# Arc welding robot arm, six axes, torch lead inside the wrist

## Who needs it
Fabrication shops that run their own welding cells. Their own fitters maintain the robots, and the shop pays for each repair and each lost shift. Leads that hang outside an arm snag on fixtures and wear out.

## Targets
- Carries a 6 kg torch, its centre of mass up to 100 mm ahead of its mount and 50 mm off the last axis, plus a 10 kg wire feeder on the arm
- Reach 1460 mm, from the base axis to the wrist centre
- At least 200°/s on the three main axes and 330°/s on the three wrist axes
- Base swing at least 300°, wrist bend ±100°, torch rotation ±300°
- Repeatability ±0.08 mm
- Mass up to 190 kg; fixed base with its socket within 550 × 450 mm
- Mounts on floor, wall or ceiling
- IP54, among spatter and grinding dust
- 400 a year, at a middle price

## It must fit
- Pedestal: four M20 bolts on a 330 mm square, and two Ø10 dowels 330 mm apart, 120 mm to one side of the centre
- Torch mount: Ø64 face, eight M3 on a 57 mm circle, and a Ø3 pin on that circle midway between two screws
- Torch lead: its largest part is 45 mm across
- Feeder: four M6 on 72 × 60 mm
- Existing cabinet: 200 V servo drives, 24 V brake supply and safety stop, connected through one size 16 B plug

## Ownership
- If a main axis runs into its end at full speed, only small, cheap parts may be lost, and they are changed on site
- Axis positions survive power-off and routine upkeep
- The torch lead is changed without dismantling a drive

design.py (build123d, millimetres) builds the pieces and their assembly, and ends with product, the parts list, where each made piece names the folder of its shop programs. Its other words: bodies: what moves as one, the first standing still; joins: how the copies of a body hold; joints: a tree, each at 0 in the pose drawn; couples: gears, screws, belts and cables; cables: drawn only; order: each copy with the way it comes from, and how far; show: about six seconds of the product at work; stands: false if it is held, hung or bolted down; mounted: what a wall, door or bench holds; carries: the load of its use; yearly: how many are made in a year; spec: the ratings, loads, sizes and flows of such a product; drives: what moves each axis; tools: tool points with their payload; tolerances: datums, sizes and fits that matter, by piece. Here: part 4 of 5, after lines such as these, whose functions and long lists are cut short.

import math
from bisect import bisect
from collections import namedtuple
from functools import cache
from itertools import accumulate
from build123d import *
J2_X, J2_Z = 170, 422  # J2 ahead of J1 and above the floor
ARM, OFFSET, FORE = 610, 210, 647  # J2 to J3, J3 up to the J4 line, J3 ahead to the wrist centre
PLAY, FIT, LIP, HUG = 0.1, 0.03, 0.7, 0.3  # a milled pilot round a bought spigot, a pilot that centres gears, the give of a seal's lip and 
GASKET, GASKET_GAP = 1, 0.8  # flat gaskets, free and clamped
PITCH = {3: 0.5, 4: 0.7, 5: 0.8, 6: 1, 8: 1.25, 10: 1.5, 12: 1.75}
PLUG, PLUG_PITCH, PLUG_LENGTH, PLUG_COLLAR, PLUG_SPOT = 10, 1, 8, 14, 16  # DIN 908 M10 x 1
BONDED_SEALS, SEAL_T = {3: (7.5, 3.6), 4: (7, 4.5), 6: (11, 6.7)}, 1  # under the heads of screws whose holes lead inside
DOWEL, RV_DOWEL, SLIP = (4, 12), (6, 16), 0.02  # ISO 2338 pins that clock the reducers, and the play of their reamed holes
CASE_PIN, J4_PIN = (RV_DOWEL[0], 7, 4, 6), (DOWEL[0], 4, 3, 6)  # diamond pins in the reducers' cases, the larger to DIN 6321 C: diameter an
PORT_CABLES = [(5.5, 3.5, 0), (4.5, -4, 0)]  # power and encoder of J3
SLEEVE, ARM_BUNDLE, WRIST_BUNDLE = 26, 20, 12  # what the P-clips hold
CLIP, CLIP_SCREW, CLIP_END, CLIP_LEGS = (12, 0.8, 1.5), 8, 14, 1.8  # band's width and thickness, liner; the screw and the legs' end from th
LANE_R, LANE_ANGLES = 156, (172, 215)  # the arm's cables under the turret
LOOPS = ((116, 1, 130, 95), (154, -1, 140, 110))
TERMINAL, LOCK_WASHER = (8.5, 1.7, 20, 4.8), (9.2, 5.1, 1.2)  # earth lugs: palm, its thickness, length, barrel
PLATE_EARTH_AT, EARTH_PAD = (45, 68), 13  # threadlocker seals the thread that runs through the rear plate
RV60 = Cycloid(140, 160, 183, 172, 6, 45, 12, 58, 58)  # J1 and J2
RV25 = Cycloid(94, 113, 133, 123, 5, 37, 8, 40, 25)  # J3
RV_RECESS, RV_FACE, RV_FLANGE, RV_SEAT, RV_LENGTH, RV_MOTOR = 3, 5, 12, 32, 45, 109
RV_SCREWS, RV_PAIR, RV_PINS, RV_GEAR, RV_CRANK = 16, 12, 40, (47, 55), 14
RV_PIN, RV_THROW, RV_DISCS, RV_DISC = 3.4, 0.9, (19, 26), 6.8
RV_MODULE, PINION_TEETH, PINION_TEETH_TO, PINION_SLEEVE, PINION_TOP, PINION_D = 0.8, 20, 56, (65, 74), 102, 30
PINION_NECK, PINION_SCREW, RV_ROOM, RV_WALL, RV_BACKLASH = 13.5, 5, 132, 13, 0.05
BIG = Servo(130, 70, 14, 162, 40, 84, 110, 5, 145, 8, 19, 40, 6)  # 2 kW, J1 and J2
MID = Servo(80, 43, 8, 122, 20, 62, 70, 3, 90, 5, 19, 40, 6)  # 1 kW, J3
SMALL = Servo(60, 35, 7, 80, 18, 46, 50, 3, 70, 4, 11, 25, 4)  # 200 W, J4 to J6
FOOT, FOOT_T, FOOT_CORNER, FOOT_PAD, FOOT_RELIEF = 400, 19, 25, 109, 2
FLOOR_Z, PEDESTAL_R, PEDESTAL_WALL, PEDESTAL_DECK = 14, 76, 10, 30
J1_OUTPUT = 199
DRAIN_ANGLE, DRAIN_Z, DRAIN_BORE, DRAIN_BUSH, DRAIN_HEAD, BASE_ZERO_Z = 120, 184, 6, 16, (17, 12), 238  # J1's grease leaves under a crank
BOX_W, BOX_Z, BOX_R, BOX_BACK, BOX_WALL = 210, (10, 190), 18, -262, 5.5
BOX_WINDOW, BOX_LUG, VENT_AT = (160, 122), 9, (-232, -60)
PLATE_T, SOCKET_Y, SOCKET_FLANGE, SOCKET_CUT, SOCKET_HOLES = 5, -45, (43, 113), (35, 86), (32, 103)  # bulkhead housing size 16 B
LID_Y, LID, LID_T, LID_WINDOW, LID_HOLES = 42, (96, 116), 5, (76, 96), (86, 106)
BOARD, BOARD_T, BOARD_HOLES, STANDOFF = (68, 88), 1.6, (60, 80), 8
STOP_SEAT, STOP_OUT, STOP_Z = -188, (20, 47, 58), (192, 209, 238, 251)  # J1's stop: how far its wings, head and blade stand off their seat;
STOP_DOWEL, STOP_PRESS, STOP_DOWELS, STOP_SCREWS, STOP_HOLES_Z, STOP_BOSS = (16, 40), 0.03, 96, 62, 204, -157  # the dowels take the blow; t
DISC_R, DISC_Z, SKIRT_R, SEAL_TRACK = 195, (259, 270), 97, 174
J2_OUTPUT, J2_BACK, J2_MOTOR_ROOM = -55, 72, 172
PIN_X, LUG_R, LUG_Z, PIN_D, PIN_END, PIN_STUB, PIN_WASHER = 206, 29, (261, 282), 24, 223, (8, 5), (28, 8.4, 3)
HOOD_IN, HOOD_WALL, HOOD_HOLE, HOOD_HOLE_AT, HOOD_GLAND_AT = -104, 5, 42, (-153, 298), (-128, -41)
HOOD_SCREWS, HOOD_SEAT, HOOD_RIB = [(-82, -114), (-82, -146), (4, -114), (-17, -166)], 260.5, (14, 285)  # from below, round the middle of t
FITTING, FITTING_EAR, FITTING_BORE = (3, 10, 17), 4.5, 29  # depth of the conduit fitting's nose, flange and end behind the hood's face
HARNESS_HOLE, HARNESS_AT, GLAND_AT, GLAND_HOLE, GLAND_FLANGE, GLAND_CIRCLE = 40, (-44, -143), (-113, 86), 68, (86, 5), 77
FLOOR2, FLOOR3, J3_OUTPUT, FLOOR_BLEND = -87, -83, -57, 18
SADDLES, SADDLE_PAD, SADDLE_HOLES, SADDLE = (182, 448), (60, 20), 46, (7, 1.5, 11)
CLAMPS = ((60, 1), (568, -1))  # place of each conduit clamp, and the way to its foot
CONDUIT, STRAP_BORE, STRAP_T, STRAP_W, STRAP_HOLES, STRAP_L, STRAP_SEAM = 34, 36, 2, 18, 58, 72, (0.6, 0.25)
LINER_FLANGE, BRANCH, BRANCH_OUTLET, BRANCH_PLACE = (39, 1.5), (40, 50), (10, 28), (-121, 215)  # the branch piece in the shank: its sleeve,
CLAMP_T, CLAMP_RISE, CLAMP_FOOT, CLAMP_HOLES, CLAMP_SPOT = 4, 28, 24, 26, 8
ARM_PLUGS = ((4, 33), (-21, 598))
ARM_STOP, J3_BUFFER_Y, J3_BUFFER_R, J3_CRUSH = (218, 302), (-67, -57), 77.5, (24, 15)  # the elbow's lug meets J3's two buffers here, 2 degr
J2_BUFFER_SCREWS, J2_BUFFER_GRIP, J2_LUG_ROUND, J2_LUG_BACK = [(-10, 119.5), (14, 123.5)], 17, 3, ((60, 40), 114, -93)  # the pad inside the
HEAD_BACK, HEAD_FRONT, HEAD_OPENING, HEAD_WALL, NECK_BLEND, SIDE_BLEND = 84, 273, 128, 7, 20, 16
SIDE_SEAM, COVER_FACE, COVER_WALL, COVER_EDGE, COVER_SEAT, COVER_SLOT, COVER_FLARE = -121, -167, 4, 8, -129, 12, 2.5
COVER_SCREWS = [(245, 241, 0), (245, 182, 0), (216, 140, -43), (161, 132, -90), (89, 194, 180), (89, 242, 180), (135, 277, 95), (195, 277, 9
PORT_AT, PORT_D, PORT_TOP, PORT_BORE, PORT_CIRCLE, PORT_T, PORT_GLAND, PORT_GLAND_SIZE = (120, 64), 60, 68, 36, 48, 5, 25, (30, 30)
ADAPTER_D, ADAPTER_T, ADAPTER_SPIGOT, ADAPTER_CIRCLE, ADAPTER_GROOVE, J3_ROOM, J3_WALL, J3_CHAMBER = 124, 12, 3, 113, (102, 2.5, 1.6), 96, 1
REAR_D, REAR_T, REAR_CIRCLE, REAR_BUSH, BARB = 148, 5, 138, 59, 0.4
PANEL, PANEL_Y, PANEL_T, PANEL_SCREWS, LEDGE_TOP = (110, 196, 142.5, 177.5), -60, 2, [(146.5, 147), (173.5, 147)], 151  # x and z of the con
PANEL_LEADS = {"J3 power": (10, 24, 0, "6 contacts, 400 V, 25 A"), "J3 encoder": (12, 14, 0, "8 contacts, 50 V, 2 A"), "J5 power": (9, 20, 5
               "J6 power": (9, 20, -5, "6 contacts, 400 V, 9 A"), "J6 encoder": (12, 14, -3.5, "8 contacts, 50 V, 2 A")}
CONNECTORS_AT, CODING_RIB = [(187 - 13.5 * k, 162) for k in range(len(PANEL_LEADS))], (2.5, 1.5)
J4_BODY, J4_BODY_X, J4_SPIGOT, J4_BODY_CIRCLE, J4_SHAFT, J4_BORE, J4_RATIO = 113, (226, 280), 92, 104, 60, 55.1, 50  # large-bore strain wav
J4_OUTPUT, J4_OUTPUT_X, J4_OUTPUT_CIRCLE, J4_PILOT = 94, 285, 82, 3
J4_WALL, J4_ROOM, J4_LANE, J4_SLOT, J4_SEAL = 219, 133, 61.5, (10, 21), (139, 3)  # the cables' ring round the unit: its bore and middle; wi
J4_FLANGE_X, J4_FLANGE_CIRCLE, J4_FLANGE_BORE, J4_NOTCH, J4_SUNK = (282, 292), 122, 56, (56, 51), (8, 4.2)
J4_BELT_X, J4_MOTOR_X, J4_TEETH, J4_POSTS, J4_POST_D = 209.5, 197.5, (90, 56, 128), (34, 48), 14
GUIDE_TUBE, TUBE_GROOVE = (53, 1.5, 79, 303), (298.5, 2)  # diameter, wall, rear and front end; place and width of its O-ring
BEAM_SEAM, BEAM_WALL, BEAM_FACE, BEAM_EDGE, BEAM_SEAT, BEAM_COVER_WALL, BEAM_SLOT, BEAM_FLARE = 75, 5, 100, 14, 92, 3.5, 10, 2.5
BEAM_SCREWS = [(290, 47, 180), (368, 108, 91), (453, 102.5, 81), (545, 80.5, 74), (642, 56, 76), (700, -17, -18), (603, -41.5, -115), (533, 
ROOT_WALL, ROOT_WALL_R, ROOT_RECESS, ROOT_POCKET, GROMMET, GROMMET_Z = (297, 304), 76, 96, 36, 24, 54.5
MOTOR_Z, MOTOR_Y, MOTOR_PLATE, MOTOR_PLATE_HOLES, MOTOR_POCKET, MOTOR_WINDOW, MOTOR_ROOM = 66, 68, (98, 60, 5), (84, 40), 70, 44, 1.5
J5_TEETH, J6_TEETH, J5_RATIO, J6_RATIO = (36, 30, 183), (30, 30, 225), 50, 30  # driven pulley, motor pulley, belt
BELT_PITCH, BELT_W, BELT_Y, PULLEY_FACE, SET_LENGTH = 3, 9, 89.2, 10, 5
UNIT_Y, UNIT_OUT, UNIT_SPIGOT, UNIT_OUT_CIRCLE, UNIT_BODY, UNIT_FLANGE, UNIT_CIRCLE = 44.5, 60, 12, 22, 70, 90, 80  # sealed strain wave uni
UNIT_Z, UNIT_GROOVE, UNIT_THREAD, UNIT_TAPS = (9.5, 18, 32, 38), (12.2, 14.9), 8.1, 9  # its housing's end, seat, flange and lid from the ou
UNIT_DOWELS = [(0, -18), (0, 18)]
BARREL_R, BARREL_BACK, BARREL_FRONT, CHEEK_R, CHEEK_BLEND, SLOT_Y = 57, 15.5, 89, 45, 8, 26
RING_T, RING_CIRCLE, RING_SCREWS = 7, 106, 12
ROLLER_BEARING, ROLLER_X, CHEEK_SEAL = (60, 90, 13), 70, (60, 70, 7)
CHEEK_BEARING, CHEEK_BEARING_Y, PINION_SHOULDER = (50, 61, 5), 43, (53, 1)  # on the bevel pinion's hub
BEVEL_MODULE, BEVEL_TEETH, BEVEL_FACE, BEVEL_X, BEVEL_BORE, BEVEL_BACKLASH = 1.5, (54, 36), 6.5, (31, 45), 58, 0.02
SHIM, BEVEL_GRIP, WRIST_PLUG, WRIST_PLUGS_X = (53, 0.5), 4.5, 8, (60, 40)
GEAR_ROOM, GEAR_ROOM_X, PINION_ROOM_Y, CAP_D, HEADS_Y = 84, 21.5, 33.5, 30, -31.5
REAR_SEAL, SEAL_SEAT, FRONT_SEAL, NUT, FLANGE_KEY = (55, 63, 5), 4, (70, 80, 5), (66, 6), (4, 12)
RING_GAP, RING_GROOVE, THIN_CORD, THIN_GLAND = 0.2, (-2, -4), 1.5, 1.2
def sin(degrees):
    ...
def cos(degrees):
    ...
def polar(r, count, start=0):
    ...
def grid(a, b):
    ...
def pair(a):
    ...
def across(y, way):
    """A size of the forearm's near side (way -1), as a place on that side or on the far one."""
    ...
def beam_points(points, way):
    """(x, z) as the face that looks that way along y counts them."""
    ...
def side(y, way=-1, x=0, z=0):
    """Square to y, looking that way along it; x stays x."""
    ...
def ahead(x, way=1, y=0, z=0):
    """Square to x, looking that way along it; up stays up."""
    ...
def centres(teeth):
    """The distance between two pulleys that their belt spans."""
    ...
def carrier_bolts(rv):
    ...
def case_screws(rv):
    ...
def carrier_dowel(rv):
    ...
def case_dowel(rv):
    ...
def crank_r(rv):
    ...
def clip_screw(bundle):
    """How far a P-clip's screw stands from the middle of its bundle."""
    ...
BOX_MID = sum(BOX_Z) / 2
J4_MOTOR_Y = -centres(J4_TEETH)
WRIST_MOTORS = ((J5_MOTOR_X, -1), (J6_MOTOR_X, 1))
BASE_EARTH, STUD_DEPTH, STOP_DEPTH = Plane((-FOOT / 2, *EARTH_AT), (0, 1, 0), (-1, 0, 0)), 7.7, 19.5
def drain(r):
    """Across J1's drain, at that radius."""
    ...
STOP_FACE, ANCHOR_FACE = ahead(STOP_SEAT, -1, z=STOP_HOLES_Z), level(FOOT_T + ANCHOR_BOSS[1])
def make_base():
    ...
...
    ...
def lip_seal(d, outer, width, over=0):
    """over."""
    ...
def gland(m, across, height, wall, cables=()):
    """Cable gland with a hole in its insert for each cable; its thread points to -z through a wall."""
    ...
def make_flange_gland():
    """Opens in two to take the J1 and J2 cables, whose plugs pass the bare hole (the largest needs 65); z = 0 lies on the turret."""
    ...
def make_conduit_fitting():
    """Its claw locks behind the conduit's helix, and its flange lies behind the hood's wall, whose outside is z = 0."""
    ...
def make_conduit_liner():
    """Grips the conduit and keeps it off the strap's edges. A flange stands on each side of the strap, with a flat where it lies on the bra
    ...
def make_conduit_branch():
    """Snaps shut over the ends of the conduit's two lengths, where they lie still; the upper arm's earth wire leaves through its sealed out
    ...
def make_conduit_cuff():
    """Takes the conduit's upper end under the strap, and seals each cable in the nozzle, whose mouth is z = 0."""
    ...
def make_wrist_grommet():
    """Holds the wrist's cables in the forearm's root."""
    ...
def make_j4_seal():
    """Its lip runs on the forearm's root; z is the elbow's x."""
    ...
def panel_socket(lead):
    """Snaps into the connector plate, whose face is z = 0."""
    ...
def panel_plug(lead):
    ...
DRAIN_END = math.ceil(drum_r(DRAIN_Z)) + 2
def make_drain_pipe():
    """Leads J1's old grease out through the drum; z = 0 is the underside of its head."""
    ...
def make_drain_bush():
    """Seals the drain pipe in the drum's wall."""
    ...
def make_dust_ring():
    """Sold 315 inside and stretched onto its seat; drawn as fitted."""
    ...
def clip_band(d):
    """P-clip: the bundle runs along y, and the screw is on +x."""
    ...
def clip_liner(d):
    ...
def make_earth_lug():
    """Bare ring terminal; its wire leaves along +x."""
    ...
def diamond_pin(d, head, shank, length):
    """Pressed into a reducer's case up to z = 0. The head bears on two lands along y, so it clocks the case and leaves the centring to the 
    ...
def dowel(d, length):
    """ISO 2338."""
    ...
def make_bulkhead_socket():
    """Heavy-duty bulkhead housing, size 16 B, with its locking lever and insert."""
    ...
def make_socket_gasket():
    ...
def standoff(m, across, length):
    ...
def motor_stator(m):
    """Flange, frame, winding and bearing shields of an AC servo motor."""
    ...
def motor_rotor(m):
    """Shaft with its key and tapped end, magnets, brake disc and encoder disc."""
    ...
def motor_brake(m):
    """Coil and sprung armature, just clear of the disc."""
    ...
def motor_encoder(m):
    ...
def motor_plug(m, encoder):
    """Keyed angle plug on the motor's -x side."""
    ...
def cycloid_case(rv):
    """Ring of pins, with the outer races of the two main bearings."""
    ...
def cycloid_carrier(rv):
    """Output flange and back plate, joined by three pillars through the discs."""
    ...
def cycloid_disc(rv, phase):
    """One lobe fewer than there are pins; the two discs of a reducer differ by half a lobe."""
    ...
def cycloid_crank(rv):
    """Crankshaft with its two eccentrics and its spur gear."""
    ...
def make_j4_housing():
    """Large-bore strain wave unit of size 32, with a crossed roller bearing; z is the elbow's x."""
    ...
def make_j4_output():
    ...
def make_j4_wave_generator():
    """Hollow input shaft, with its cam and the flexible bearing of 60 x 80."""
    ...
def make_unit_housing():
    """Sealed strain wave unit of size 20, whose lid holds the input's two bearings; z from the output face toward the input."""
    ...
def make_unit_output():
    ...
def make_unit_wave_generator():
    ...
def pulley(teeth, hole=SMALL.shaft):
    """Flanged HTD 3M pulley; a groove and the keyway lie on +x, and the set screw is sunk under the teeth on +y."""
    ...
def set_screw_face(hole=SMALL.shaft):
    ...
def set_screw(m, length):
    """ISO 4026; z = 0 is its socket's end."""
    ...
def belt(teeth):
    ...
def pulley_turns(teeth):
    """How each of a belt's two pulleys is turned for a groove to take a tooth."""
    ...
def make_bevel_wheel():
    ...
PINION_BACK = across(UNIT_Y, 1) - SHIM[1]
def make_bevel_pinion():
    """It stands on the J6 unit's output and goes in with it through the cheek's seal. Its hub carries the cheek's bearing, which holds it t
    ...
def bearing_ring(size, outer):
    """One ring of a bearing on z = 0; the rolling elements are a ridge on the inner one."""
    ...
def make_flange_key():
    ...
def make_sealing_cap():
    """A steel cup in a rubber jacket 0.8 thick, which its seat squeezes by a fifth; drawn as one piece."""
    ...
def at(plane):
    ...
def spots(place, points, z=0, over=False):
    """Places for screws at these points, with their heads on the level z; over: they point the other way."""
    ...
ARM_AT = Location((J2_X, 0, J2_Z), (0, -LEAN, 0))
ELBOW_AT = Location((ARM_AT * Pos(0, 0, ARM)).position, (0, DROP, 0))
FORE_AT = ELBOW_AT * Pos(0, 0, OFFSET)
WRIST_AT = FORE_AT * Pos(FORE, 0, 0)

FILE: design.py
BOX_AT, HOOD_AT, PLATE_AT = Pos(-GASKET_GAP, 0, 0), Pos(0, 0, GASKET_GAP), at(ahead(BOX_BACK - 2 * GASKET_GAP, -1, z=BOX_MID))
SQUEEZE = (GASKET - GASKET_GAP) / 2  # of a gasket, on each side
LID_AT = PLATE_AT * Pos(-LID_Y, 0, PLATE_T + GASKET_GAP)
BOARD_AT = LID_AT * Pos(0, 0, -STANDOFF) * Rot(180, 0, 0)
CARRIERS = [Pos(0, 0, J1_OUTPUT), ARM_AT * at(hub_plane(J2_OUTPUT, 0)), ARM_AT * at(hub_plane(J3_OUTPUT, ARM))]
CASES = [CARRIERS[0], at(side(J2_OUTPUT, 1, J2_X, J2_Z)), ELBOW_AT * at(side(J3_OUTPUT, 1))]
MOTORS = [CASES[0] * Pos(0, 0, RV_MOTOR), CASES[1] * Pos(0, 0, RV_MOTOR), CASES[2] * Pos(0, 0, RV_MOTOR) * Rot(0, 0, -90)]
ADAPTER_AT, PORT_COVER_AT, REAR_AT = ELBOW_AT * at(ADAPTER_SEAT), ELBOW_AT * at(side(PORT_TOP + GASKET_GAP, 1, *PORT_AT)), FORE_AT * at(ahead(HEAD_BACK - GASKET_GAP, -1))
CLAMPS_AT = [ARM_AT * at(side(clamp_y(way), z=z)) * Rot(0, 0, 90 - 90 * way) for z, way in CLAMPS]
STRAPS_AT = [*(place * Pos(0, 0, CLAMP_RISE) for place in CLAMPS_AT), ELBOW_AT * at(TONGUE)]
J3_BUFFERS_AT = [ARM_AT * at(Plane((x, y, z), (-way * sin(a), 0, way * cos(a)), (0, way, 0))) for k, (a, y, way) in enumerate(zip(ARM_STOP, J3_BUFFER_Y, (1, -1))) for x, z in [j3_leg(k, 0, 0)]]
SADDLES_AT = [ARM_AT * at(side(saddle_y(z), z=z)) for z in SADDLES]
J4_AT, J6_AT, BEVEL_AT = FORE_AT * at(ahead(0)), WRIST_AT * at(ahead(0)), WRIST_AT * at(side(0, 1)) * Rot(0, 0, 180 / BEVEL_TEETH[1])
UNITS = [WRIST_AT * at(side(across(UNIT_Y, way), way)) for way in (-1, 1)]
MOTOR_PLATES = [FORE_AT * at(ahead(J4_MOTOR_X, 1, J4_MOTOR_Y)), *(FORE_AT * at(side(across(MOTOR_Y, way), way, x, MOTOR_Z)) for x, way in WRIST_MOTORS)]
SMALL_MOTORS = [place * Rot(180, 0, 0) * Rot(0, 0, turn) for place, turn in zip(MOTOR_PLATES, (0, 90, -90))]
BELT_TEETH = (J4_TEETH, J5_TEETH, J6_TEETH)
BELTS = [FORE_AT * at(Plane((J4_BELT_X, 0, 0), (0, -1, 0), (1, 0, 0))), *(FORE_AT * at(Plane((FORE, across(BELT_Y, way), 0), (x - FORE, 0, MOTOR_Z), (0, way, 0))) for x, way in WRIST_MOTORS)]
DRIVEN = [place * Rot(0, 0, pulley_turns(teeth)[0]) for place, teeth in zip(BELTS, BELT_TEETH)]
DRIVERS = [place * Pos(centres(teeth), 0, 0) * Rot(0, 0, pulley_turns(teeth)[1]) for place, teeth in zip(BELTS, BELT_TEETH)]
SMALL_ROTORS = [place * Pos(0, 0, back) * Rot(180, 0, 0) for place, back in zip(DRIVERS, (J4_MOTOR_X - J4_BELT_X, MOTOR_Y - BELT_Y, MOTOR_Y - BELT_Y))]
PLUGS = [*(at(face.offset(-3)) for face in J1_PLUGS), at(J2_PLUG.offset(-4)), *(ARM_AT * at(side(floor + 1, -1, *p)) for floor, p in zip((FLOOR2, FLOOR3), ARM_PLUGS)), ELBOW_AT * at(J3_PLUG.offset(-2))]
SET_SCREWS = [*(place * at(set_screw_face()) for place in DRIVERS), DRIVEN[0] * at(set_screw_face(J4_SHAFT)), *(place * at(set_screw_face()) for place in DRIVEN[1:])]
CLIPS = [*(Rot(0, 0, angle) * Location((r, 0, z), (turn, 0, 90 - 90 * way)) for r, way, *angles in LOOPS for angle, z, turn in zip(angles, (FLOOR_Z, DISC_Z[0] + 1), (0, 180))),
         *(Rot(0, 0, angle) * Location((LANE_R, 0, DISC_Z[0] + 1), (0, 180, 0)) for angle in LANE_ANGLES), ELBOW_AT * at(RIB_CLIP)]
BUNDLES = (SLEEVE, SLEEVE, SLEEVE, SLEEVE, ARM_BUNDLE, ARM_BUNDLE, WRIST_BUNDLE)
EARTHS = [at(BASE_EARTH), BOX_AT * at(BOX_EARTH), PLATE_AT * Location((*PLATE_EARTH_AT, 0), (0, 180, 0)), ARM_AT * at(ARM_EARTH), *(ELBOW_AT * at(face) for face in ELBOW_EARTHS), FORE_AT * at(FORE_EARTH)]
STUDS = [*(place * Pos(clip_screw(d), 0, CLIP_LEGS) for place, d in zip(CLIPS, BUNDLES)), *(place * Pos(0, 0, TERMINAL[1]) for place in EARTHS)]
TURRET_GLAND, ELBOW_GLAND, CUFF_AT, FITTING_AT = Pos(*GLAND_AT, DISC_Z[1]), PORT_COVER_AT * Pos(0, 0, PORT_T), ELBOW_AT * at(NOZZLE), HOOD_AT * at(HOOD_FRONT)
DRAIN_AT, PANEL_AT, GROMMET_AT, BRANCH_AT = at(drain(DRAIN_END)), ELBOW_AT * at(side(PANEL_Y)), J4_AT * Pos(0, GROMMET_Z, ROOT_WALL[0]), ARM_AT * Pos(0, *BRANCH_PLACE)
CONNECTORS = dict(zip(PANEL_LEADS, spots(PANEL_AT, CONNECTORS_AT, PANEL_T)))
BOX_HEADS, STANDOFF_HEADS = spots(PLATE_AT, PLATE_SCREWS_AT, PLATE_T + SEAL_T), spots(LID_AT, grid(*BOARD_HOLES), LID_T + SEAL_T)
SOCKET_HEADS, LID_HEADS = spots(PLATE_AT, SOCKET_SCREWS, PLATE_T + GASKET_GAP + 4 + SEAL_T), spots(LID_AT, grid(*LID_HOLES), LID_T + SEAL_T)
OUTPUTS = [UNITS[0], BEVEL_AT * Pos(0, 0, across(UNIT_Y, 1))]
J4_DOWEL_X = (J4_OUTPUT_X + J4_DOWEL_SUNK - DOWEL[1], ROOT_SEAT - J4_DOWEL_SUNK)
DOWELS_AT = [*(place for output in OUTPUTS for place in spots(output, UNIT_DOWELS, -DOWEL[1] / 2)), *(spots(J4_AT, spot, x)[0] for spot, x in zip(J4_DOWELS[1:], J4_DOWEL_X))]
CORD = 2  # O-rings
REDUCERS = (RV60, RV60, RV25)
RV_DOWELS_AT = [place for carrier, rv in zip(CARRIERS, REDUCERS) for place in spots(carrier, carrier_dowel(rv), -RV_DOWEL[1] / 2)]
CASE_PINS_AT = [place for case, rv in zip(CASES, REDUCERS) for place in spots(case, case_dowel(rv), RV_SEAT)]
THROWS = [RV_PINS * (carrier.inverse() * case).orientation.Z % 360 for carrier, case in zip(CARRIERS, CASES)]  # where the eccentrics point
ROTORS = [carrier * Rot(0, 0, (180 - throw * rv.crank_teeth) / PINION_TEETH) for carrier, throw, rv in zip(CARRIERS, THROWS, REDUCERS)]
CRANKS = [[carrier * Pos(*p) * Rot(0, 0, throw) for p in polar(crank_r(rv), 3)] for carrier, throw, rv in zip(CARRIERS, THROWS, REDUCERS)]
DISCS = [[carrier * Pos(*p, z) for p, z in zip(polar(RV_THROW, 2, throw), RV_DISCS)] for carrier, throw in zip(CARRIERS, THROWS)]


if __name__ == "__main__":
    screw, plug, strap, saddle, bracket, pinion = cap_screw, make_screw_plug(), make_conduit_strap(), make_saddle(), make_clamp_bracket(), make_input_pinion()
    big_case, big_carrier, big_crank, small_crank, big_seal = cycloid_case(RV60), cycloid_carrier(RV60), cycloid_crank(RV60), cycloid_crank(RV25), lip_seal(RV60.carrier, RV60.carrier + 10, 5)
    big_stator, big_rotor, big_brake, big_encoder, big_power, big_signal = motor_stator(BIG), motor_rotor(BIG), motor_brake(BIG), motor_encoder(BIG), motor_plug(BIG, False), motor_plug(BIG, True)
    small_stator, small_rotor, small_brake, small_encoder, small_plug = motor_stator(SMALL), motor_rotor(SMALL), motor_brake(SMALL), motor_encoder(SMALL), motor_plug(SMALL, True)
    case_ring, carrier_ring, motor_ring = o_ring(RV60.body - 3.2, CORD), o_ring(RV60.carrier - 9.1, CORD), o_ring(BIG.pilot + 1.9, CORD)
    motor_plate, side_gasket, post, box_gasket, liner = make_wrist_motor_plate(), make_forearm_gasket(), standoff(3, 5.5, STANDOFF), make_box_gasket(), make_conduit_liner()
    unit_housing, unit_output, unit_wave, unit_ring = make_unit_housing(), make_unit_output(), make_unit_wave_generator(), o_ring(UNIT_BODY - 3.2, CORD)
    bands, liners, small_dowel, big_dowel = {d: clip_band(d) for d in set(BUNDLES)}, {d: clip_liner(d) for d in set(BUNDLES)}, dowel(*DOWEL), dowel(*RV_DOWEL)
    lug, lock_washer, seals = make_earth_lug(), washer(*LOCK_WASHER), {m: washer(*size, SEAL_T) for m, size in BONDED_SEALS.items()}
    stop_dowel, fitting_screw, j3_buffer, case_pin = dowel(*STOP_DOWEL), sunk_screw(10), make_j3_stop_buffer(), diamond_pin(*CASE_PIN)
    assembly = Compound(children=[
        Location() * make_base(),  # Base-1
        BOX_AT * make_connector_box(),  # Connector box-1
        *[at(ahead(x + SQUEEZE, -1, z=BOX_MID)) * box_gasket for x in (-FOOT / 2, BOX_BACK - GASKET_GAP)],  # Box gasket
        PLATE_AT * make_electrical_plate(),  # Electrical plate-1
        *[place * screw(6, 80) for place in BOX_HEADS],  # Box screw
        *[place * Pos(0, 0, -SEAL_T) * seals[6] for place in BOX_HEADS],  # Bonded seal M6
        *[place * Pos(0, 0, -SEAL_T) * seals[4] for place in SOCKET_HEADS + LID_HEADS],  # Bonded seal M4
        *[place * Pos(0, 0, -SEAL_T) * seals[3] for place in STANDOFF_HEADS],  # Bonded seal M3
        *[place * bands[SLEEVE] for place in CLIPS[:4]],  # Harness clip
        *[place * liners[SLEEVE] for place in CLIPS[:4]],  # Clip liner
        *[place * bands[ARM_BUNDLE] for place in CLIPS[4:6]],  # Arm cable clip
        *[place * liners[ARM_BUNDLE] for place in CLIPS[4:6]],  # Arm clip liner
        CLIPS[6] * bands[WRIST_BUNDLE],  # Wrist cable clip-1
        CLIPS[6] * liners[WRIST_BUNDLE],  # Wrist clip liner-1
        *[place * lug for place in EARTHS],  # Earth lug
        *[place * lock_washer for place in STUDS],  # Lock washer
        *[place * Pos(0, 0, LOCK_WASHER[2]) * screw(5, 8) for place in STUDS[:len(CLIPS)]],  # Clip screw
        *[place * Pos(0, 0, LOCK_WASHER[2]) * screw(5, 8) for place in STUDS[len(CLIPS):]],  # Earth screw
        BOX_AT * Pos(*VENT_AT, BOX_Z[1] - 1.5) * plug,  # Vent plug-1
        PLATE_AT * Pos(-SOCKET_Y, 0, PLATE_T - SQUEEZE) * make_socket_gasket(),  # Socket gasket-1
        PLATE_AT * Pos(-SOCKET_Y, 0, PLATE_T + GASKET_GAP) * make_bulkhead_socket(),  # Bulkhead socket-1
        *[place * screw(4, 10) for place in SOCKET_HEADS],  # Socket screw
        LID_AT * Pos(0, 0, SQUEEZE - GASKET) * make_lid_gasket(),  # Lid gasket-1
        LID_AT * make_battery_lid(),  # Battery lid-1
        *[place * screw(4, 12) for place in LID_HEADS],  # Lid screw
        *[place * post for place in spots(LID_AT, grid(*BOARD_HOLES), -STANDOFF)],  # Standoff
        *[place * screw(3, 10) for place in STANDOFF_HEADS],  # Standoff screw
        BOARD_AT * make_battery_board(),  # Battery board-1
        *[place * screw(3, 5) for place in spots(BOARD_AT, grid(*BOARD_HOLES), BOARD_T)],  # Board screw
        Pos(STOP_SEAT, 0, 0) * make_stop_block(),  # Stop block-1
        *[place * stop_dowel for place in spots(at(STOP_FACE), pair(STOP_DOWELS), -STOP_DOWEL[1] / 2)],  # Stop dowel
        *[place * screw(10, 35) for place in spots(at(STOP_FACE), pair(STOP_SCREWS), STOP_OUT[0])],  # Stop screw
        Location() * make_dust_ring(),  # Dust ring-1
        *[place * plug for place in PLUGS],  # Grease plug
        DRAIN_AT * make_drain_bush(),  # Drain bush-1
        DRAIN_AT * make_drain_pipe(),  # Drain pipe-1
        DRAIN_AT * Pos(0, 0, DRAIN_HEAD[1]) * plug,  # Drain plug-1
        Location() * make_turret(),  # Turret-1
        Pos(0, 0, DISC_Z[1] - SQUEEZE) * make_hood_gasket(),  # Hood gasket-1
        HOOD_AT * make_cable_hood(),  # Cable hood-1
        *[place * screw(5, 20) for place in spots(Location(), HOOD_SCREWS, HOOD_SEAT, True)],  # Hood screw
        HOOD_AT * at(HOOD_REAR) * gland(25, 29, 20, HOOD_WALL + 1),  # Blank gland-1
        FITTING_AT * make_conduit_fitting(),  # Conduit fitting-1
        *[place * fitting_screw for place in spots(FITTING_AT, HOOD_TAPS)],  # Fitting screw
        TURRET_GLAND * make_flange_gland(),  # Motor cable gland-1
        *[place * screw(4, 14) for place in spots(TURRET_GLAND, GLAND_SCREWS, GLAND_FLANGE[1])],  # Gland screw
        Pos(PIN_X, 0, 0) * make_stop_pin(),  # Stop pin-1
        Pos(PIN_X, 0, LUG_Z[1]) * washer(*PIN_WASHER),  # Stop washer-1
        Pos(PIN_X, 0, LUG_Z[1] + PIN_WASHER[2]) * screw(8, 16),  # Stop pin screw-1
        *[place * big_case for place in CASES[:2]],  # Reducer 60 case
        *[place * big_carrier for place in CARRIERS[:2]],  # Reducer 60 carrier
        *[place * big_dowel for place in RV_DOWELS_AT],  # Reducer dowel
        *[place * case_pin for place in CASE_PINS_AT],  # Diamond pin
        *[place * big_crank for place in CRANKS[0] + CRANKS[1]],  # Reducer 60 crank
        *[places[0] * cycloid_disc(RV60, 0) for places in DISCS[:2]],  # Reducer 60 front disc
        *[places[1] * cycloid_disc(RV60, 180) for places in DISCS[:2]],  # Reducer 60 rear disc
        *[place * Pos(0, 0, RV_FACE + 5) * Rot(180, 0, 0) * big_seal for place in CASES[:2]],  # Reducer 60 seal
        *[place * Pos(0, 0, RV_SEAT + 6.35) * case_ring for place in CASES[:2]],  # Case O-ring
        *[place * Pos(0, 0, 0.6) * carrier_ring for place in CARRIERS[:2]],  # Carrier O-ring
        *[place * screw(6, 30) for case in CASES[:2] for place in spots(case, case_screws(RV60), RV_FLANGE, True)],  # Case screw
        *[place * screw(12, 60) for carrier in CARRIERS[:2] for place in spots(carrier, carrier_bolts(RV60), RV_LENGTH)],  # Carrier bolt
        *[place * pinion for place in ROTORS],  # Input pinion
        *[place * Pos(0, 0, RV_LENGTH) * Rot(180, 0, 0) * screw(PINION_SCREW, 35) for place in ROTORS],  # Pinion screw
        *[place * big_stator for place in MOTORS[:2]],  # Motor 130 stator
        *[place * Pos(0, 0, RV_MOTOR) * big_rotor for place in ROTORS[:2]],  # Motor 130 rotor
        *[place * big_brake for place in MOTORS[:2]],  # Motor 130 brake
        *[place * big_encoder for place in MOTORS[:2]],  # Motor 130 encoder
        *[place * big_power for place in MOTORS[:2]],  # Motor 130 power plug
        *[place * big_signal for place in MOTORS[:2]],  # Motor 130 encoder plug
        *[place * Pos(0, 0, 0.6) * motor_ring for place in MOTORS[:2]],  # Motor O-ring
        *[place * screw(8, 25) for motor in MOTORS[:2] for place in spots(motor, polar(BIG.circle / 2, 4, 45), BIG.flange)],  # Motor 130 screw
        ARM_AT * make_upper_arm(),  # Upper arm-1
        ARM_AT * make_j2_stop_buffer(),  # J2 stop buffer-1
        *[place * screw(4, 25) for place in spots(ARM_AT * at(J2_SEAT), beam_points(J2_BUFFER_SCREWS, 1), J2_BUFFER_GRIP)],  # J2 buffer screw
        *[place * j3_buffer for place in J3_BUFFERS_AT],  # J3 stop buffer
        *[place * screw(4, 16) for place in spots(ARM_AT * at(J3_SEAT), beam_points(J3_BUFFER_SCREWS, 1), J3_BUFFER_T)],  # J3 buffer screw
        BRANCH_AT * make_conduit_branch(),  # Conduit branch-1
        *[place * bracket for place in CLAMPS_AT],  # Clamp bracket
        *[place * screw(5, 10) for clamp in CLAMPS_AT for place in spots(clamp, shifted(pair(CLAMP_HOLES), y=CLAMP_FOOT), CLAMP_T)],  # Bracket screw
        *[place * strap for place in STRAPS_AT],  # Conduit strap
        *[place * at(side(0, z=STRAP_BORE / 2)) * liner for place in STRAPS_AT[:2]],  # Conduit liner
        *[place * screw(4, 6) for clamp in STRAPS_AT[:2] for place in spots(clamp, pair(STRAP_HOLES), STRAP_T)],  # Strap screw
        *[place * screw(4, 8) for place in spots(STRAPS_AT[2], pair(STRAP_HOLES), STRAP_T)],  # Cuff screw
        *[place * saddle for place in SADDLES_AT],  # Saddle
        *[place * screw(4, 8) for pad in SADDLES_AT for place in spots(pad, pair(SADDLE_HOLES), SADDLE[1])],  # Saddle screw
        CASES[2] * cycloid_case(RV25),  # Reducer 25 case-1
        CARRIERS[2] * cycloid_carrier(RV25),  # Reducer 25 carrier-1
        *[place * small_crank for place in CRANKS[2]],  # Reducer 25 crank
        DISCS[2][0] * cycloid_disc(RV25, 0),  # Reducer 25 front disc-1
        DISCS[2][1] * cycloid_disc(RV25, 180),  # Reducer 25 rear disc-1
        CASES[2] * Pos(0, 0, RV_FACE + 5) * Rot(180, 0, 0) * lip_seal(RV25.carrier, RV25.carrier + 10, 5),  # Reducer 25 seal-1
        CASES[2] * Pos(0, 0, RV_SEAT + 6.35) * o_ring(RV25.body - 3.2, CORD),  # J3 case O-ring-1
        CARRIERS[2] * Pos(0, 0, 0.6) * o_ring(RV25.carrier - 9.1, CORD),  # J3 carrier O-ring-1
        *[place * screw(5, 30) for place in spots(CASES[2], case_screws(RV25), RV_FLANGE, True)],  # J3 case screw
        *[place * screw(8, 55) for place in spots(CARRIERS[2], carrier_bolts(RV25), RV_LENGTH)],  # J3 carrier bolt
        ELBOW_AT * make_elbow_housing(),  # Elbow housing-1
        ADAPTER_AT * make_j3_motor_plate(),  # J3 motor plate-1
        ADAPTER_AT * Pos(0, 0, ADAPTER_GROOVE[2] / 2) * o_ring(ADAPTER_GROOVE[0] - CORD, CORD),  # J3 plate O-ring-1
        *[place * screw(5, 20) for place in spots(ADAPTER_AT, polar(ADAPTER_CIRCLE / 2, 4), ADAPTER_T)],  # J3 plate screw
        MOTORS[2] * motor_stator(MID),  # Motor 80 stator-1
        ROTORS[2] * Pos(0, 0, RV_MOTOR) * motor_rotor(MID),  # Motor 80 rotor-1
        MOTORS[2] * motor_brake(MID),  # Motor 80 brake-1
        MOTORS[2] * motor_encoder(MID),  # Motor 80 encoder-1
        MOTORS[2] * motor_plug(MID, False),  # Motor 80 power plug-1

        MOTORS[2] * motor_plug(MID, True),  # Motor 80 encoder plug-1
        MOTORS[2] * Pos(0, 0, 0.6) * o_ring(MID.pilot + 1.9, CORD),  # J3 motor O-ring-1
        *[place * screw(5, 14) for place in spots(MOTORS[2], polar(MID.circle / 2, 4, 45), MID.flange)],  # Motor 80 screw
        PORT_COVER_AT * Pos(0, 0, SQUEEZE - GASKET) * make_port_gasket(),  # Port gasket-1
        PORT_COVER_AT * make_port_cover(),  # Port cover-1
        *[place * screw(4, 12) for place in spots(PORT_COVER_AT, polar(PORT_CIRCLE / 2, 3, 45), PORT_T)],  # Port screw
        ELBOW_GLAND * gland(PORT_GLAND, *PORT_GLAND_SIZE, 10, PORT_CABLES),  # J3 cable gland-1
        PANEL_AT * make_connector_plate(),  # Connector plate-1
        *[place * screw(4, 10) for place in spots(PANEL_AT, PANEL_SCREWS, PANEL_T)],  # Connector plate screw
        CONNECTORS["J3 power"] * panel_socket("J3 power"),  # J3 power socket-1
        CONNECTORS["J3 power"] * panel_plug("J3 power"),  # J3 power plug-1
        CONNECTORS["J3 encoder"] * panel_socket("J3 encoder"),  # J3 encoder socket-1
        CONNECTORS["J3 encoder"] * panel_plug("J3 encoder"),  # J3 encoder plug-1
        CONNECTORS["J5 power"] * panel_socket("J5 power"),  # J5 power socket-1
        CONNECTORS["J5 power"] * panel_plug("J5 power"),  # J5 power plug-1
        CONNECTORS["J5 encoder"] * panel_socket("J5 encoder"),  # J5 encoder socket-1
        CONNECTORS["J5 encoder"] * panel_plug("J5 encoder"),  # J5 encoder plug-1
        CONNECTORS["J6 power"] * panel_socket("J6 power"),  # J6 power socket-1
        CONNECTORS["J6 power"] * panel_plug("J6 power"),  # J6 power plug-1
        CONNECTORS["J6 encoder"] * panel_socket("J6 encoder"),  # J6 encoder socket-1
        CONNECTORS["J6 encoder"] * panel_plug("J6 encoder"),  # J6 encoder plug-1
        ELBOW_AT * at(side(SIDE_SEAM + SQUEEZE)) * make_elbow_gasket(),  # Elbow gasket-1
        ELBOW_AT * make_elbow_cover(),  # Elbow cover-1
        CUFF_AT * make_conduit_cuff(),  # Conduit cuff-1
        *[place * screw(4, 16) for place in spots(ELBOW_AT * at(side(COVER_SEAT)), COVER_SCREWS)],  # Elbow cover screw
        REAR_AT * Pos(0, 0, SQUEEZE - GASKET) * make_rear_gasket(),  # Rear gasket-1
        REAR_AT * make_rear_cover(),  # Rear cover-1
        REAR_AT * make_guide_bush(),  # Guide bush-1
        *[place * screw(4, 12) for place in spots(REAR_AT, polar(REAR_CIRCLE / 2, 6, 15), REAR_T)],  # Rear cover screw
        J4_AT * make_j4_housing(),  # J4 reducer housing-1
        J4_AT * make_j4_output(),  # J4 reducer output-1
        DRIVEN[0] * Pos(0, 0, -J4_BELT_X) * make_j4_wave_generator(),  # J4 wave generator-1
        *[place * screw(4, 14) for place in spots(J4_AT, J4_BODY_SCREWS, J4_WALL, True)],  # J4 housing screw
        J4_AT * make_j4_flange(),  # J4 flange-1
        *[place * screw(4, 14) for place in spots(J4_AT, J4_OUTPUT_SCREWS, ROOT_SEAT)],  # J4 output screw
        *[place * screw(4, 14) for place in spots(J4_AT, J4_FLANGE_SCREWS, J4_FLANGE_X[0] + J4_SUNK[1], True)],  # J4 flange screw
        J4_AT * make_j4_seal(),  # J4 seal-1
        J4_AT * Pos(0, 0, DUCT_FLOORS[0]) * make_j4_duct(),  # J4 duct-1
        J4_AT * Location((0, 0, DUCT_FLOORS[1]), (0, 180, 0)) * make_j4_duct_lid(),  # J4 duct lid-1
        DRIVEN[0] * pulley(J4_TEETH[0], J4_SHAFT),  # Pulley 90-1
        *[place * set_screw(3, SET_LENGTH) for place in SET_SCREWS],  # Set screw
        DRIVERS[0] * pulley(J4_TEETH[1]),  # Pulley 56-1
        DRIVEN[1] * pulley(J5_TEETH[0]),  # Pulley 36-1
        BELTS[0] * belt(J4_TEETH),  # J4 belt-1
        MOTOR_PLATES[0] * make_j4_motor_plate(),  # J4 motor plate-1
        *[place * screw(5, 16) for place in spots(J4_AT, J4_SCREWS, J4_MOTOR_X, True)],  # J4 plate screw
        *[place * small_stator for place in SMALL_MOTORS],  # Motor 60 stator
        *[place * small_rotor for place in SMALL_ROTORS],  # Motor 60 rotor
        *[place * small_brake for place in SMALL_MOTORS],  # Motor 60 brake
        *[place * small_encoder for place in SMALL_MOTORS],  # Motor 60 encoder
        *[place * small_plug for place in SMALL_MOTORS],  # Motor 60 plug
        *[place * screw(4, 12) for motor in SMALL_MOTORS for place in spots(motor, polar(SMALL.circle / 2, 4, 45), SMALL.flange)],  # Motor 60 screw
        FORE_AT * make_forearm(),  # Forearm-1
        GROMMET_AT * make_wrist_grommet(),  # Wrist grommet-1
        J4_AT * Pos(0, 0, GUIDE_TUBE[2]) * make_guide_tube(),  # Guide tube-1
        J4_AT * Pos(0, 0, TUBE_GROOVE[0] + TUBE_GROOVE[1] / 2) * o_ring(GUIDE_TUBE[0] + THIN_GLAND - THIN_CORD, THIN_CORD),  # Tube O-ring-1
        *[place * motor_plate for place in MOTOR_PLATES[1:]],  # Wrist motor plate
        *[place * screw(4, 12) for motor in MOTOR_PLATES[1:] for place in spots(motor, grid(*MOTOR_PLATE_HOLES), MOTOR_PLATE[2])],  # Wrist plate screw
        *[place * pulley(J6_TEETH[0]) for place in (*DRIVERS[1:], DRIVEN[2])],  # Pulley 30
        BELTS[1] * belt(J5_TEETH),  # J5 belt-1
        BELTS[2] * belt(J6_TEETH),  # J6 belt-1
        UNITS[0] * unit_housing,  # J5 reducer housing-1
        OUTPUTS[0] * unit_output,  # J5 reducer output-1
        DRIVEN[1] * Pos(0, 0, UNIT_Y - BELT_Y) * unit_wave,  # J5 wave generator-1
        UNITS[1] * unit_housing,  # J6 reducer housing-1
        OUTPUTS[1] * unit_output,  # J6 reducer output-1
        DRIVEN[2] * Pos(0, 0, UNIT_Y - BELT_Y) * unit_wave,  # J6 wave generator-1
        *[place * screw(4, 20) for unit in UNITS for place in spots(unit, polar(UNIT_CIRCLE / 2, 8, 22.5), UNIT_Z[2])],  # Wrist reducer screw
        *[unit * Pos(0, 0, sum(UNIT_GROOVE) / 2) * unit_ring for unit in UNITS],  # Wrist reducer O-ring
        *[place * small_dowel for place in DOWELS_AT],  # Dowel
        spots(J4_AT, J4_DOWELS[0], J4_SEAT, True)[0] * diamond_pin(*J4_PIN),  # J4 diamond pin-1
        *[FORE_AT * at(side(way * (BEAM_SEAM + BEAM_RIM) / 2 + GASKET / 2)) * side_gasket for way in (-1, 1)],  # Forearm gasket
        FORE_AT * make_j5_cover(),  # J5 cover-1
        FORE_AT * make_j6_cover(),  # J6 cover-1
        *[place * screw(4, 25) for way in (-1, 1) for place in spots(FORE_AT * at(side(way * BEAM_SEAT, way)), beam_points(BEAM_SCREWS, way))],  # Forearm cover screw
        WRIST_AT * make_wrist_housing(),  # Wrist housing-1
        *[WRIST_AT * at(face.offset(-1)) * set_screw(WRIST_PLUG, PLUG_LENGTH) for face in WRIST_PLUGS],  # Wrist plug
        *[place * screw(4, 20) for place in spots(UNITS[0], polar(UNIT_OUT_CIRCLE / 2, 6), -UNIT_Y - HEADS_Y, True)],  # J5 output screw
        WRIST_AT * at(side(SLOT_Y + 1, 1)) * make_sealing_cap(),  # Sealing cap-1
        BEVEL_AT * make_bevel_pinion(),  # Bevel pinion-1
        BEVEL_AT * Pos(0, 0, PINION_BACK) * make_pinion_shim(),  # Pinion shim-1
        *[place * screw(4, 12) for place in spots(BEVEL_AT, polar(UNIT_OUT_CIRCLE / 2, 6), PINION_BACK - BEVEL_GRIP, True)],  # Bevel pinion screw
        BEVEL_AT * Pos(0, 0, CHEEK_BEARING_Y) * bearing_ring(CHEEK_BEARING, True),  # Cheek bearing outer-1
        BEVEL_AT * Pos(0, 0, CHEEK_BEARING_Y) * bearing_ring(CHEEK_BEARING, False),  # Cheek bearing inner-1
        WRIST_AT * at(side(FAR_CHEEK - 0.5)) * lip_seal(*CHEEK_SEAL, HUG),  # Cheek seal-1
        J6_AT * Pos(0, 0, ROLLER_X) * bearing_ring(ROLLER_BEARING, True),  # Roller bearing outer-1
        J6_AT * Pos(0, 0, ROLLER_X) * bearing_ring(ROLLER_BEARING, False),  # Roller bearing inner-1
        J6_AT * make_flange(),  # Flange-1
        J6_AT * Pos(0, 0, BEVEL_X[1]) * make_bevel_spacer(),  # Bevel spacer-1
        J6_AT * make_flange_key(),  # Flange key-1
        J6_AT * make_bevel_wheel(),  # Bevel wheel-1
        J6_AT * Pos(0, 0, BEVEL_X[0] - NUT[1]) * make_flange_nut(),  # Flange nut-1
        J6_AT * Pos(0, 0, GEAR_ROOM_X - SEAL_SEAT) * lip_seal(*REAR_SEAL, HUG),  # Rear seal-1
        J6_AT * Pos(0, 0, BARREL_FRONT + RING_T - 2) * Rot(180, 0, 0) * lip_seal(*FRONT_SEAL, HUG),  # Front seal-1
        J6_AT * Pos(0, 0, BARREL_FRONT) * make_retaining_ring(),  # Retaining ring-1
        J6_AT * Pos(0, 0, BARREL_FRONT + sum(RING_GROOVE) / 2) * o_ring(ROLLER_BEARING[1] - THIN_GLAND - THIN_CORD, THIN_CORD),  # Ring O-ring-1
        *[place * screw(3, 12) for place in spots(J6_AT, polar(RING_CIRCLE / 2, RING_SCREWS, 11), BARREL_FRONT + RING_T)],  # Ring screw
    ])


# ================================================================ the product
def point(place, p=(0, 0, 0)):
    return [round(v, 3) for v in (place * Pos(*p)).position]


def way_of(place, v=(0, 0, 1)):
    return [round(a - b, 6) for a, b in zip((place * Pos(*v)).position, place.position)]


def named(name, *numbers):
    """Copies of a piece: number n, or from the first to the last."""
    first, last = numbers[0], numbers[-1]
    return [f"{name}-{k}" for k in range(first, last + 1)]


def one(*names):
    return [f"{name}-1" for name in names]


def share(name, k, count):
    """The k-th set of count copies."""
    return named(name, k * count + 1, (k + 1) * count)


YELLOW, BLACK, ENDS, HALVES = "#fdb713 paint", "#2e2e30 paint", ("front", "rear"), ("socket", "plug")


def made(name, material, finish, **more):
    return {name: {"folder": name.lower().replace(" ", "_"), "material": material, "finish": finish, **more}}


def unit(sold_as, *parts):
    """Parts (name, material, finish, grams, more) of something that is bought."""
    return {name: {"bought": sold_as, "material": material, "finish": finish, "grams": grams, **(more[0] if more else {})} for name, material, finish, grams, *more in parts}


def screws(finish, **sizes):
    return {name.replace("_", " "): {"bought": f"ISO4762 {size}", "finish": finish} for name, size in sizes.items()}


def tapped(points, m, z0, z1, pitch=None, male=False):
    return {"threads": [{"male": male, "d": m, "pitch": pitch or PITCH[m], "from": [x, y, z0], "to": [x, y, z1]} for x, y in points]}


def servo(frame, m, rating, holds, grams):
    stator, rotor, brake, encoder = grams
    shaft = tapped([(0, 0)], PINION_SCREW, -m.shaft_l, 14 - m.shaft_l) if m is not SMALL else {}
    plugs = [("plug", 6)] if m is SMALL else [("power plug", 130 if m is BIG else 10), ("encoder plug", 65 if m is BIG else 7)]
    dark = "#3a3a3c paint" if m is BIG else "black paint"
    return unit(f"AC servo motor {frame} frame, 200 V, {rating}, with shaft seal, 24 V brake of {holds} N m, 17-bit absolute encoder and plugs",
                (f"Motor {frame} stator", "aluminium", dark, stator), (f"Motor {frame} rotor", "steel", "bright steel", rotor, shaft), (f"Motor {frame} brake", "steel", "zinc steel", brake),
                (f"Motor {frame} encoder", "aluminium", dark, encoder), *[(f"Motor {frame} {name}", "PA6-GF30", "dark grey plastic", g) for name, g in plugs])


def cycloid(size, rating, grams):
    case, carrier, crank, disc = grams
    return unit(f"cycloidal reducer, size {size}, {rating}, with main bearings and seal", (f"Reducer {size} case", "bearing steel", "blackened steel", case), (f"Reducer {size} carrier", "bearing steel", "ground steel", carrier),
                (f"Reducer {size} crank", "alloy steel", "grey steel", crank), *[(f"Reducer {size} {end} disc", "bearing steel", "bright steel", disc) for end in ENDS], (f"Reducer {size} seal", "rubber FKM", "brown rubber", size))


def sealed_unit(axis, rating):
    return unit(f"strain wave reducer, sealed unit 20 with input shaft, {rating}", (f"{axis} reducer housing", "alloy steel", "grey steel", 620), (f"{axis} reducer output", "bearing steel", "bright steel", 330, tapped(polar(UNIT_OUT_CIRCLE / 2, 6), 4, 0, UNIT_TAPS)), (f"{axis} wave generator", "alloy steel", "bright steel", 150))


def p_clip(size, band_name, liner_name):
    return unit(f"P-clip {size}, band {CLIP[0]} wide, rubber lined, for M5", (band_name, "steel", "zinc steel", round(0.35 * size)), (liner_name, "rubber EPDM", "black rubber", size / 10))


def rubber(name, sold_as, grams):
    return unit(sold_as, (name, "rubber NBR", "black rubber", grams))


def toothed(name, teeth):
    return unit(f"timing belt round-tooth 3 mm, 9 wide, endless, {teeth[2] * BELT_PITCH} long, {teeth[2]} teeth", (name, "rubber", "black rubber", round(0.06 * teeth[2]), {"flexible": True}))


def wheel(teeth, hole, grams):
    mouth = at(set_screw_face(hole))
    thread = {"male": False, "d": 3, "pitch": PITCH[3], "from": point(mouth), "to": point(mouth, (0, 0, -SET_LENGTH))}
    return unit(f"timing pulley HTD 3M, {teeth} teeth, 9 mm belt, bored {hole}, with keyway and set screw hole", (f"Pulley {teeth}", "aluminium", "aluminium", grams, {"threads": [thread]}))


IRON, ALLOY, BAR, SHEET = "ductile iron", "aluminium A356", "aluminium 6061-T6", "mild steel S235"
PLUG_THREAD = tapped([(0, 0)], PLUG, 0, -PLUG_LENGTH, PLUG_PITCH, True)
DRAIN_THREADS = tapped([(0, 0)], PLUG, PEDESTAL_R + 4 - DRAIN_END, PEDESTAL_R - PLUG_LENGTH - DRAIN_END, PLUG_PITCH, True)["threads"] + tapped([(0, 0)], PLUG, DRAIN_HEAD[1], 2, PLUG_PITCH)["threads"]
PIECES = {
    **made("Base", IRON, BLACK), **made("Connector box", ALLOY, BLACK), **made("Electrical plate", SHEET, BLACK), **made("Battery lid", SHEET, BLACK), **made("Lid gasket", "rubber NBR", "black rubber"),
    **made("Battery board", "FR4", "green"), **made("Stop block", "stainless steel 304", BLACK), **made("Turret", IRON, YELLOW), **made("Cable hood", ALLOY, YELLOW), **made("Stop pin", "alloy steel 42CrMo4", "blackened steel"),
    **made("Input pinion", "case-hardening steel 16MnCr5", "grey steel"), **made("Upper arm", IRON, YELLOW), **made("Clamp bracket", SHEET, YELLOW), **made("Conduit strap", "steel DC01", YELLOW), **made("Saddle", "steel DC01", YELLOW),
    **made("Elbow housing", ALLOY, YELLOW), **made("J3 motor plate", BAR, "aluminium"), **made("Port cover", SHEET, YELLOW), **made("Elbow gasket", "rubber NBR", "#e0a010 rubber"), **made("Elbow cover", ALLOY, YELLOW),
    **made("Rear cover", BAR, YELLOW), **made("Guide bush", "acetal (POM)", "black plastic"), **made("J4 motor plate", SHEET, "zinc steel"), **made("Forearm", ALLOY, YELLOW),
    **made("J4 flange", BAR, "aluminium"), **made("Guide tube", "stainless steel 304", "stainless steel"), **made("Wrist motor plate", SHEET, "zinc steel"), **made("Forearm gasket", "rubber NBR", "#e0a010 rubber"),
    **made("J5 cover", ALLOY, YELLOW), **made("J6 cover", ALLOY, YELLOW), **made("Wrist housing", ALLOY, YELLOW), **made("Bevel spacer", "steel C45", "ground steel"), **made("Retaining ring", BAR, "#1c1c1e aluminium"),
    **made("Flange", "alloy steel 42CrMo4", "blackened steel", **tapped([(0, 0)], BEVEL_BORE, THREAD_FROM, BEVEL_X[0] + 1, 1, True)), **made("Flange nut", "steel C45", "blackened steel", **tapped([(0, 0)], BEVEL_BORE, 0, NUT[1], 1)),
    **made("Box gasket", "rubber NBR", "black rubber"), **made("Hood gasket", "rubber NBR", "#e0a010 rubber"), **made("Port gasket", "rubber NBR", "#e0a010 rubber"), **made("Rear gasket", "rubber NBR", "#e0a010 rubber"), **made("Connector plate", SHEET, "zinc steel"),
    **made("Pinion shim", "stainless steel 304", "stainless steel"), **made("J2 stop buffer", "aluminium 3003-H14", "aluminium"), **made("J4 duct", "PA12", "white plastic"), **made("J4 duct lid", "PA12", "white plastic"),
    **made("J3 stop buffer", "aluminium 1050-H14", "aluminium"),
    **servo(130, BIG, "2 kW, 6.4 N m, 19.1 peak, 11 A, 5000 rpm", 14, (5600, 1600, 1100, 300)), **servo(80, MID, "1 kW, 3.2 N m, 9.5 peak, 6.5 A, 5000 rpm", 3.8, (2200, 700, 550, 150)), **servo(60, SMALL, "200 W, 0.64 N m, 1.9 peak, 1.5 A, 5000 rpm", 1.3, (620, 220, 230, 70)),
    **cycloid(60, "117 to 1, 600 N m, 1500 peak", (3100, 3800, 190, 690)), **cycloid(25, "81 to 1, 245 N m, 612 peak", (1400, 1400, 110, 250)),
    **unit("strain wave reducer, large-bore sealed unit 32, 50 to 1, 43 N m, 96 peak, bore 55", ("J4 reducer housing", "alloy steel", "grey steel", 1200, tapped(J4_BODY_SCREWS, 4, J4_SEAT, J4_SEAT + 10)),
           ("J4 reducer output", "bearing steel", "bright steel", 600, tapped(J4_OUTPUT_SCREWS, 4, J4_OUTPUT_X - 10, J4_OUTPUT_X)), ("J4 wave generator", "alloy steel", "bright steel", 400)),
    **sealed_unit("J5", "50 to 1, 25 N m, 56 peak"), **sealed_unit("J6", "30 to 1, 15 N m, 27 peak"),
    **toothed("J4 belt", J4_TEETH), **toothed("J5 belt", J5_TEETH), **toothed("J6 belt", J6_TEETH), **wheel(90, J4_SHAFT, 95), **wheel(56, SMALL.shaft, 65), **wheel(36, SMALL.shaft, 26), **wheel(30, SMALL.shaft, 18),
    **unit("bevel gear, module 1.5, 54 teeth, hardened and lapped as a pair, bore 58, keyway", ("Bevel wheel", "alloy steel", "grey steel", 230)), **unit("bevel gear, module 1.5, 36 teeth, hardened and lapped as a pair, face mounted, hub 50", ("Bevel pinion", "alloy steel", "grey steel", 185)),
    **unit("crossed roller bearing 60 x 90 x 13, split outer ring, 24.3 kN", ("Roller bearing outer", "bearing steel", "ground steel", 173), ("Roller bearing inner", "bearing steel", "ground steel", 127)),
    **unit("crossed roller bearing 50 x 61 x 5, one-piece rings, no clearance, 3 kN", ("Cheek bearing outer", "bearing steel", "ground steel", 17), ("Cheek bearing inner", "bearing steel", "ground steel", 15)),
    **unit("parallel key DIN 6885 A 4 x 4 x 12", ("Flange key", "steel C45", "bright steel", 1.4)),
    **rubber("Rear seal", "rotary shaft seal 55 x 63 x 5, nbr", 6), **rubber("Front seal", "rotary shaft seal 70 x 80 x 5, nbr", 9), **rubber("Sealing cap", "end cap seal 30 x 6, nbr", 5), **rubber("Dust ring", "V-ring seal 350 L, for seats of 335 to 365, nbr", 25),
    **rubber("Cheek seal", "rotary shaft seal 60 x 70 x 7, nbr", 10), **rubber("J4 seal", "axial lip seal 133 x 139 x 4, nbr", 4), **rubber("Drain bush", "collar grommet 10 for a 16 hole, nbr", 2),
    **rubber("Conduit cuff", "split conduit end cuff 34 with a sealing insert for nine cables, nbr", 11), **rubber("Wrist grommet", "split cable grommet 24 for five cables, nbr", 3),
    **rubber("Conduit liner", "slit clamp insert for conduit 34, 36 x 18 between two flanges, nbr", 4), **unit("hinged branch piece for conduit 34, with seals and an outlet for one wire", ("Conduit branch", "PA6", "black plastic", 24)),
    **unit("flange fitting for conduit 34, with seal", ("Conduit fitting", "PA6", "black plastic", 12, tapped(HOOD_TAPS, 4, -HOOD_WALL, -FITTING[1]))),
    **rubber("Case O-ring", "O-ring 157 x 2, nbr", 1.9), **rubber("Carrier O-ring", "O-ring 131 x 2, nbr", 1.6), **rubber("Motor O-ring", "O-ring 112 x 2, nbr", 1.4),
    **rubber("J3 case O-ring", "O-ring 110 x 2, nbr", 1.4), **rubber("J3 carrier O-ring", "O-ring 85 x 2, nbr", 1.1), **rubber("J3 motor O-ring", "O-ring 72 x 2, nbr", 0.9), **rubber("J3 plate O-ring", "O-ring 100 x 2, nbr", 1.2),
    **rubber("Tube O-ring", "O-ring 53 x 1.5, nbr", 0.4), **rubber("Wrist reducer O-ring", "O-ring 67 x 2, nbr", 0.8), **rubber("Ring O-ring", "O-ring 87 x 1.5, nbr", 0.6),
    **unit("heavy washer 8.4 x 28 x 3", ("Stop washer", "steel", "blackened steel", 13)),
    **{name: part for m, (outer, inner) in BONDED_SEALS.items() for name, part in unit(f"bonded seal {inner} x {outer} x 1, steel and nbr", (f"Bonded seal M{m}", "steel", "zinc steel", round(outer ** 2 / 300, 1))).items()},
    **p_clip(SLEEVE, "Harness clip", "Clip liner"), **p_clip(ARM_BUNDLE, "Arm cable clip", "Arm clip liner"), **p_clip(WRIST_BUNDLE, "Wrist cable clip", "Wrist clip liner"),
    **unit("bare ring terminal 2.5 to 4 mm2, M5", ("Earth lug", "copper, tinned", "tin", 1.5)), **unit("spring lock washer DIN 127 B, 5.1 x 9.2 x 1.2", ("Lock washer", "spring steel", "zinc steel", 0.4)),
    **unit("screw plug DIN 908 M10 x 1, with seal", ("Grease plug", "steel", YELLOW, 8, PLUG_THREAD)), **unit("breather plug M10 x 1", ("Vent plug", "brass", "nickel", 8, PLUG_THREAD)),
    **unit("screw plug DIN 908 M10 x 1, with seal, zinc plated", ("Drain plug", "steel", "zinc steel", 8, PLUG_THREAD)), **unit("taper plug DIN 906 M8 x 1", ("Wrist plug", "steel", YELLOW, 2.5, tapped([(0, 0)], WRIST_PLUG, 0, -PLUG_LENGTH, PLUG_PITCH, True))),
    **unit("grease extension M10 x 1, male and female, 124 long", ("Drain pipe", "steel", "zinc steel", 62, {"threads": DRAIN_THREADS})),
    **unit("domed blanking cap M25 x 1.5, with seal", ("Blank gland", "PA6", "black plastic", 16, tapped([(0, 0)], 25, 0, -HOOD_WALL - 1, 1.5, True))),
    **unit("split flange gland 68 for four cables, with seal", ("Motor cable gland", "PA6", "black plastic", 70)),
    **unit("split cable gland M25 x 1.5 for two cables, with seal", ("J3 cable gland", "PA6", "black plastic", 16, tapped([(0, 0)], PORT_GLAND, 0, -10, 1.5, True))),
    **unit("heavy-duty bulkhead socket 16 B, keyed, modular, 72 contacts and earth, 250 V, 16 and 40 A", ("Bulkhead socket", "aluminium", "grey paint", 380)), **rubber("Socket gasket", "flange gasket for bulkhead housing 16 B, nbr", 2),
    **{name: part for lead, (a, b, code, contacts) in PANEL_LEADS.items() for name, part in unit(
        f"panel connector {a} x {b}, latched, coding {'A' if code > 0 else 'B' if code else 'C'}, {contacts}", *[(f"{lead} {half}", "PA6-GF30", "dark grey plastic", round(a * b / 45)) for half in HALVES]).items()},
    **unit("hexagon standoff M3 x 8, tapped through", ("Standoff", "brass", "nickel", 1.3, tapped([(0, 0)], 3, 0, STANDOFF))),

    # Every screw gets medium threadlocker, which also seals those whose threads lead into grease or inside; no join says so
    **screws("blackened steel", Box_screw="M6x80", Socket_screw="M4x10", Lid_screw="M4x12", Standoff_screw="M3x10", Clip_screw="M5x8", Earth_screw="M5x8", Board_screw="M3x5", Stop_screw="M10x35", Hood_screw="M5x20", Stop_pin_screw="M8x16", Case_screw="M6x30", Carrier_bolt="M12x60", Pinion_screw="M5x35",
             Motor_130_screw="M8x25", J3_case_screw="M5x30", J3_carrier_bolt="M8x55", J3_plate_screw="M5x20", Motor_80_screw="M5x14", J4_housing_screw="M4x14", J4_output_screw="M4x14", J4_flange_screw="M4x14", J4_plate_screw="M5x16", Motor_60_screw="M4x12",
             Wrist_plate_screw="M4x12", Wrist_reducer_screw="M4x20", J5_output_screw="M4x20", Bevel_pinion_screw="M4x12", Ring_screw="M3x12", Gland_screw="M4x14", Connector_plate_screw="M4x10", J2_buffer_screw="M4x25", J3_buffer_screw="M4x16"),
    "Set screw": {"bought": "ISO4026 M3x5", "finish": "blackened steel"}, "Fitting screw": {"bought": "ISO10642 M4x10", "finish": YELLOW},
    **{name: {"bought": f"ISO2338 {d}x{length}"} for name, (d, length) in (("Dowel", DOWEL), ("Reducer dowel", RV_DOWEL), ("Stop dowel", STOP_DOWEL))},
    **unit("diamond locating pin DIN 6321 C 6 x 7, hardened and ground", ("Diamond pin", "bearing steel 100Cr6", "bright steel", 1.5)),
    **unit("diamond locating pin 4 x 4 with shank 3, hardened and ground", ("J4 diamond pin", "bearing steel 100Cr6", "bright steel", 0.6)),
    **screws(YELLOW, Bracket_screw="M5x10", Strap_screw="M4x6", Cuff_screw="M4x8", Saddle_screw="M4x8", Port_screw="M4x12", Elbow_cover_screw="M4x16", Rear_cover_screw="M4x12", Forearm_cover_screw="M4x25"),
}


def main_axis(k):
    """The copies of the drive of J1, J2 or J3, by what they do."""
    size, frame, n, j3 = (60, 130, k + 1, "") if k < 2 else (25, 80, 1, "J3 ")

    def ring(name):
        return f"{(j3 + name)[0].upper()}{(j3 + name)[1:]}"

    return dict(case=f"Reducer {size} case-{n}", carrier=f"Reducer {size} carrier-{n}", seal=f"Reducer {size} seal-{n}", cranks=share(f"Reducer {size} crank", n - 1, 3), discs=[f"Reducer {size} {end} disc-{n}" for end in ENDS],
                case_ring=ring(f"case O-ring-{n}"), carrier_ring=ring(f"carrier O-ring-{n}"), motor_ring=ring(f"motor O-ring-{n}"), case_screws=share(ring("case screw"), n - 1, RV_SCREWS), bolts=share(ring("carrier bolt"), n - 1, 6),
                stator=[f"Motor {frame} {part}-{n}" for part in ("stator", "brake", "encoder", "power plug", "encoder plug")], motor_screws=share(f"Motor {frame} screw", n - 1, 4),
                case_dowel=f"Diamond pin-{k + 1}", carrier_dowel=f"Reducer dowel-{k + 1}", rotor=[f"Motor {frame} rotor-{n}", f"Input pinion-{k + 1}", f"Pinion screw-{k + 1}"])


MAIN = [main_axis(k) for k in range(3)]
HOUSED = [[a["case"], a["seal"], a["case_ring"], a["case_dowel"], a["motor_ring"], *a["case_screws"], *a["stator"], *a["motor_screws"]] for a in MAIN]
CARRIED = [[a["carrier"], a["carrier_ring"], a["carrier_dowel"], *a["bolts"]] for a in MAIN]
SMALL_STATORS = [[f"Motor 60 {part}-{k + 1}" for part in ("stator", "brake", "encoder", "plug")] for k in range(3)]
MOTOR_PULLEYS, INPUT_PULLEYS = ["Pulley 56-1", "Pulley 30-1", "Pulley 30-2"], ["Pulley 90-1", "Pulley 36-1", "Pulley 30-3"]
CLIP_COPIES = [[f"{name}-{n}" for name in names] for names, count in ((("Harness clip", "Clip liner"), 4), (("Arm cable clip", "Arm clip liner"), 2), (("Wrist cable clip", "Wrist clip liner"), 1)) for n in range(1, count + 1)]
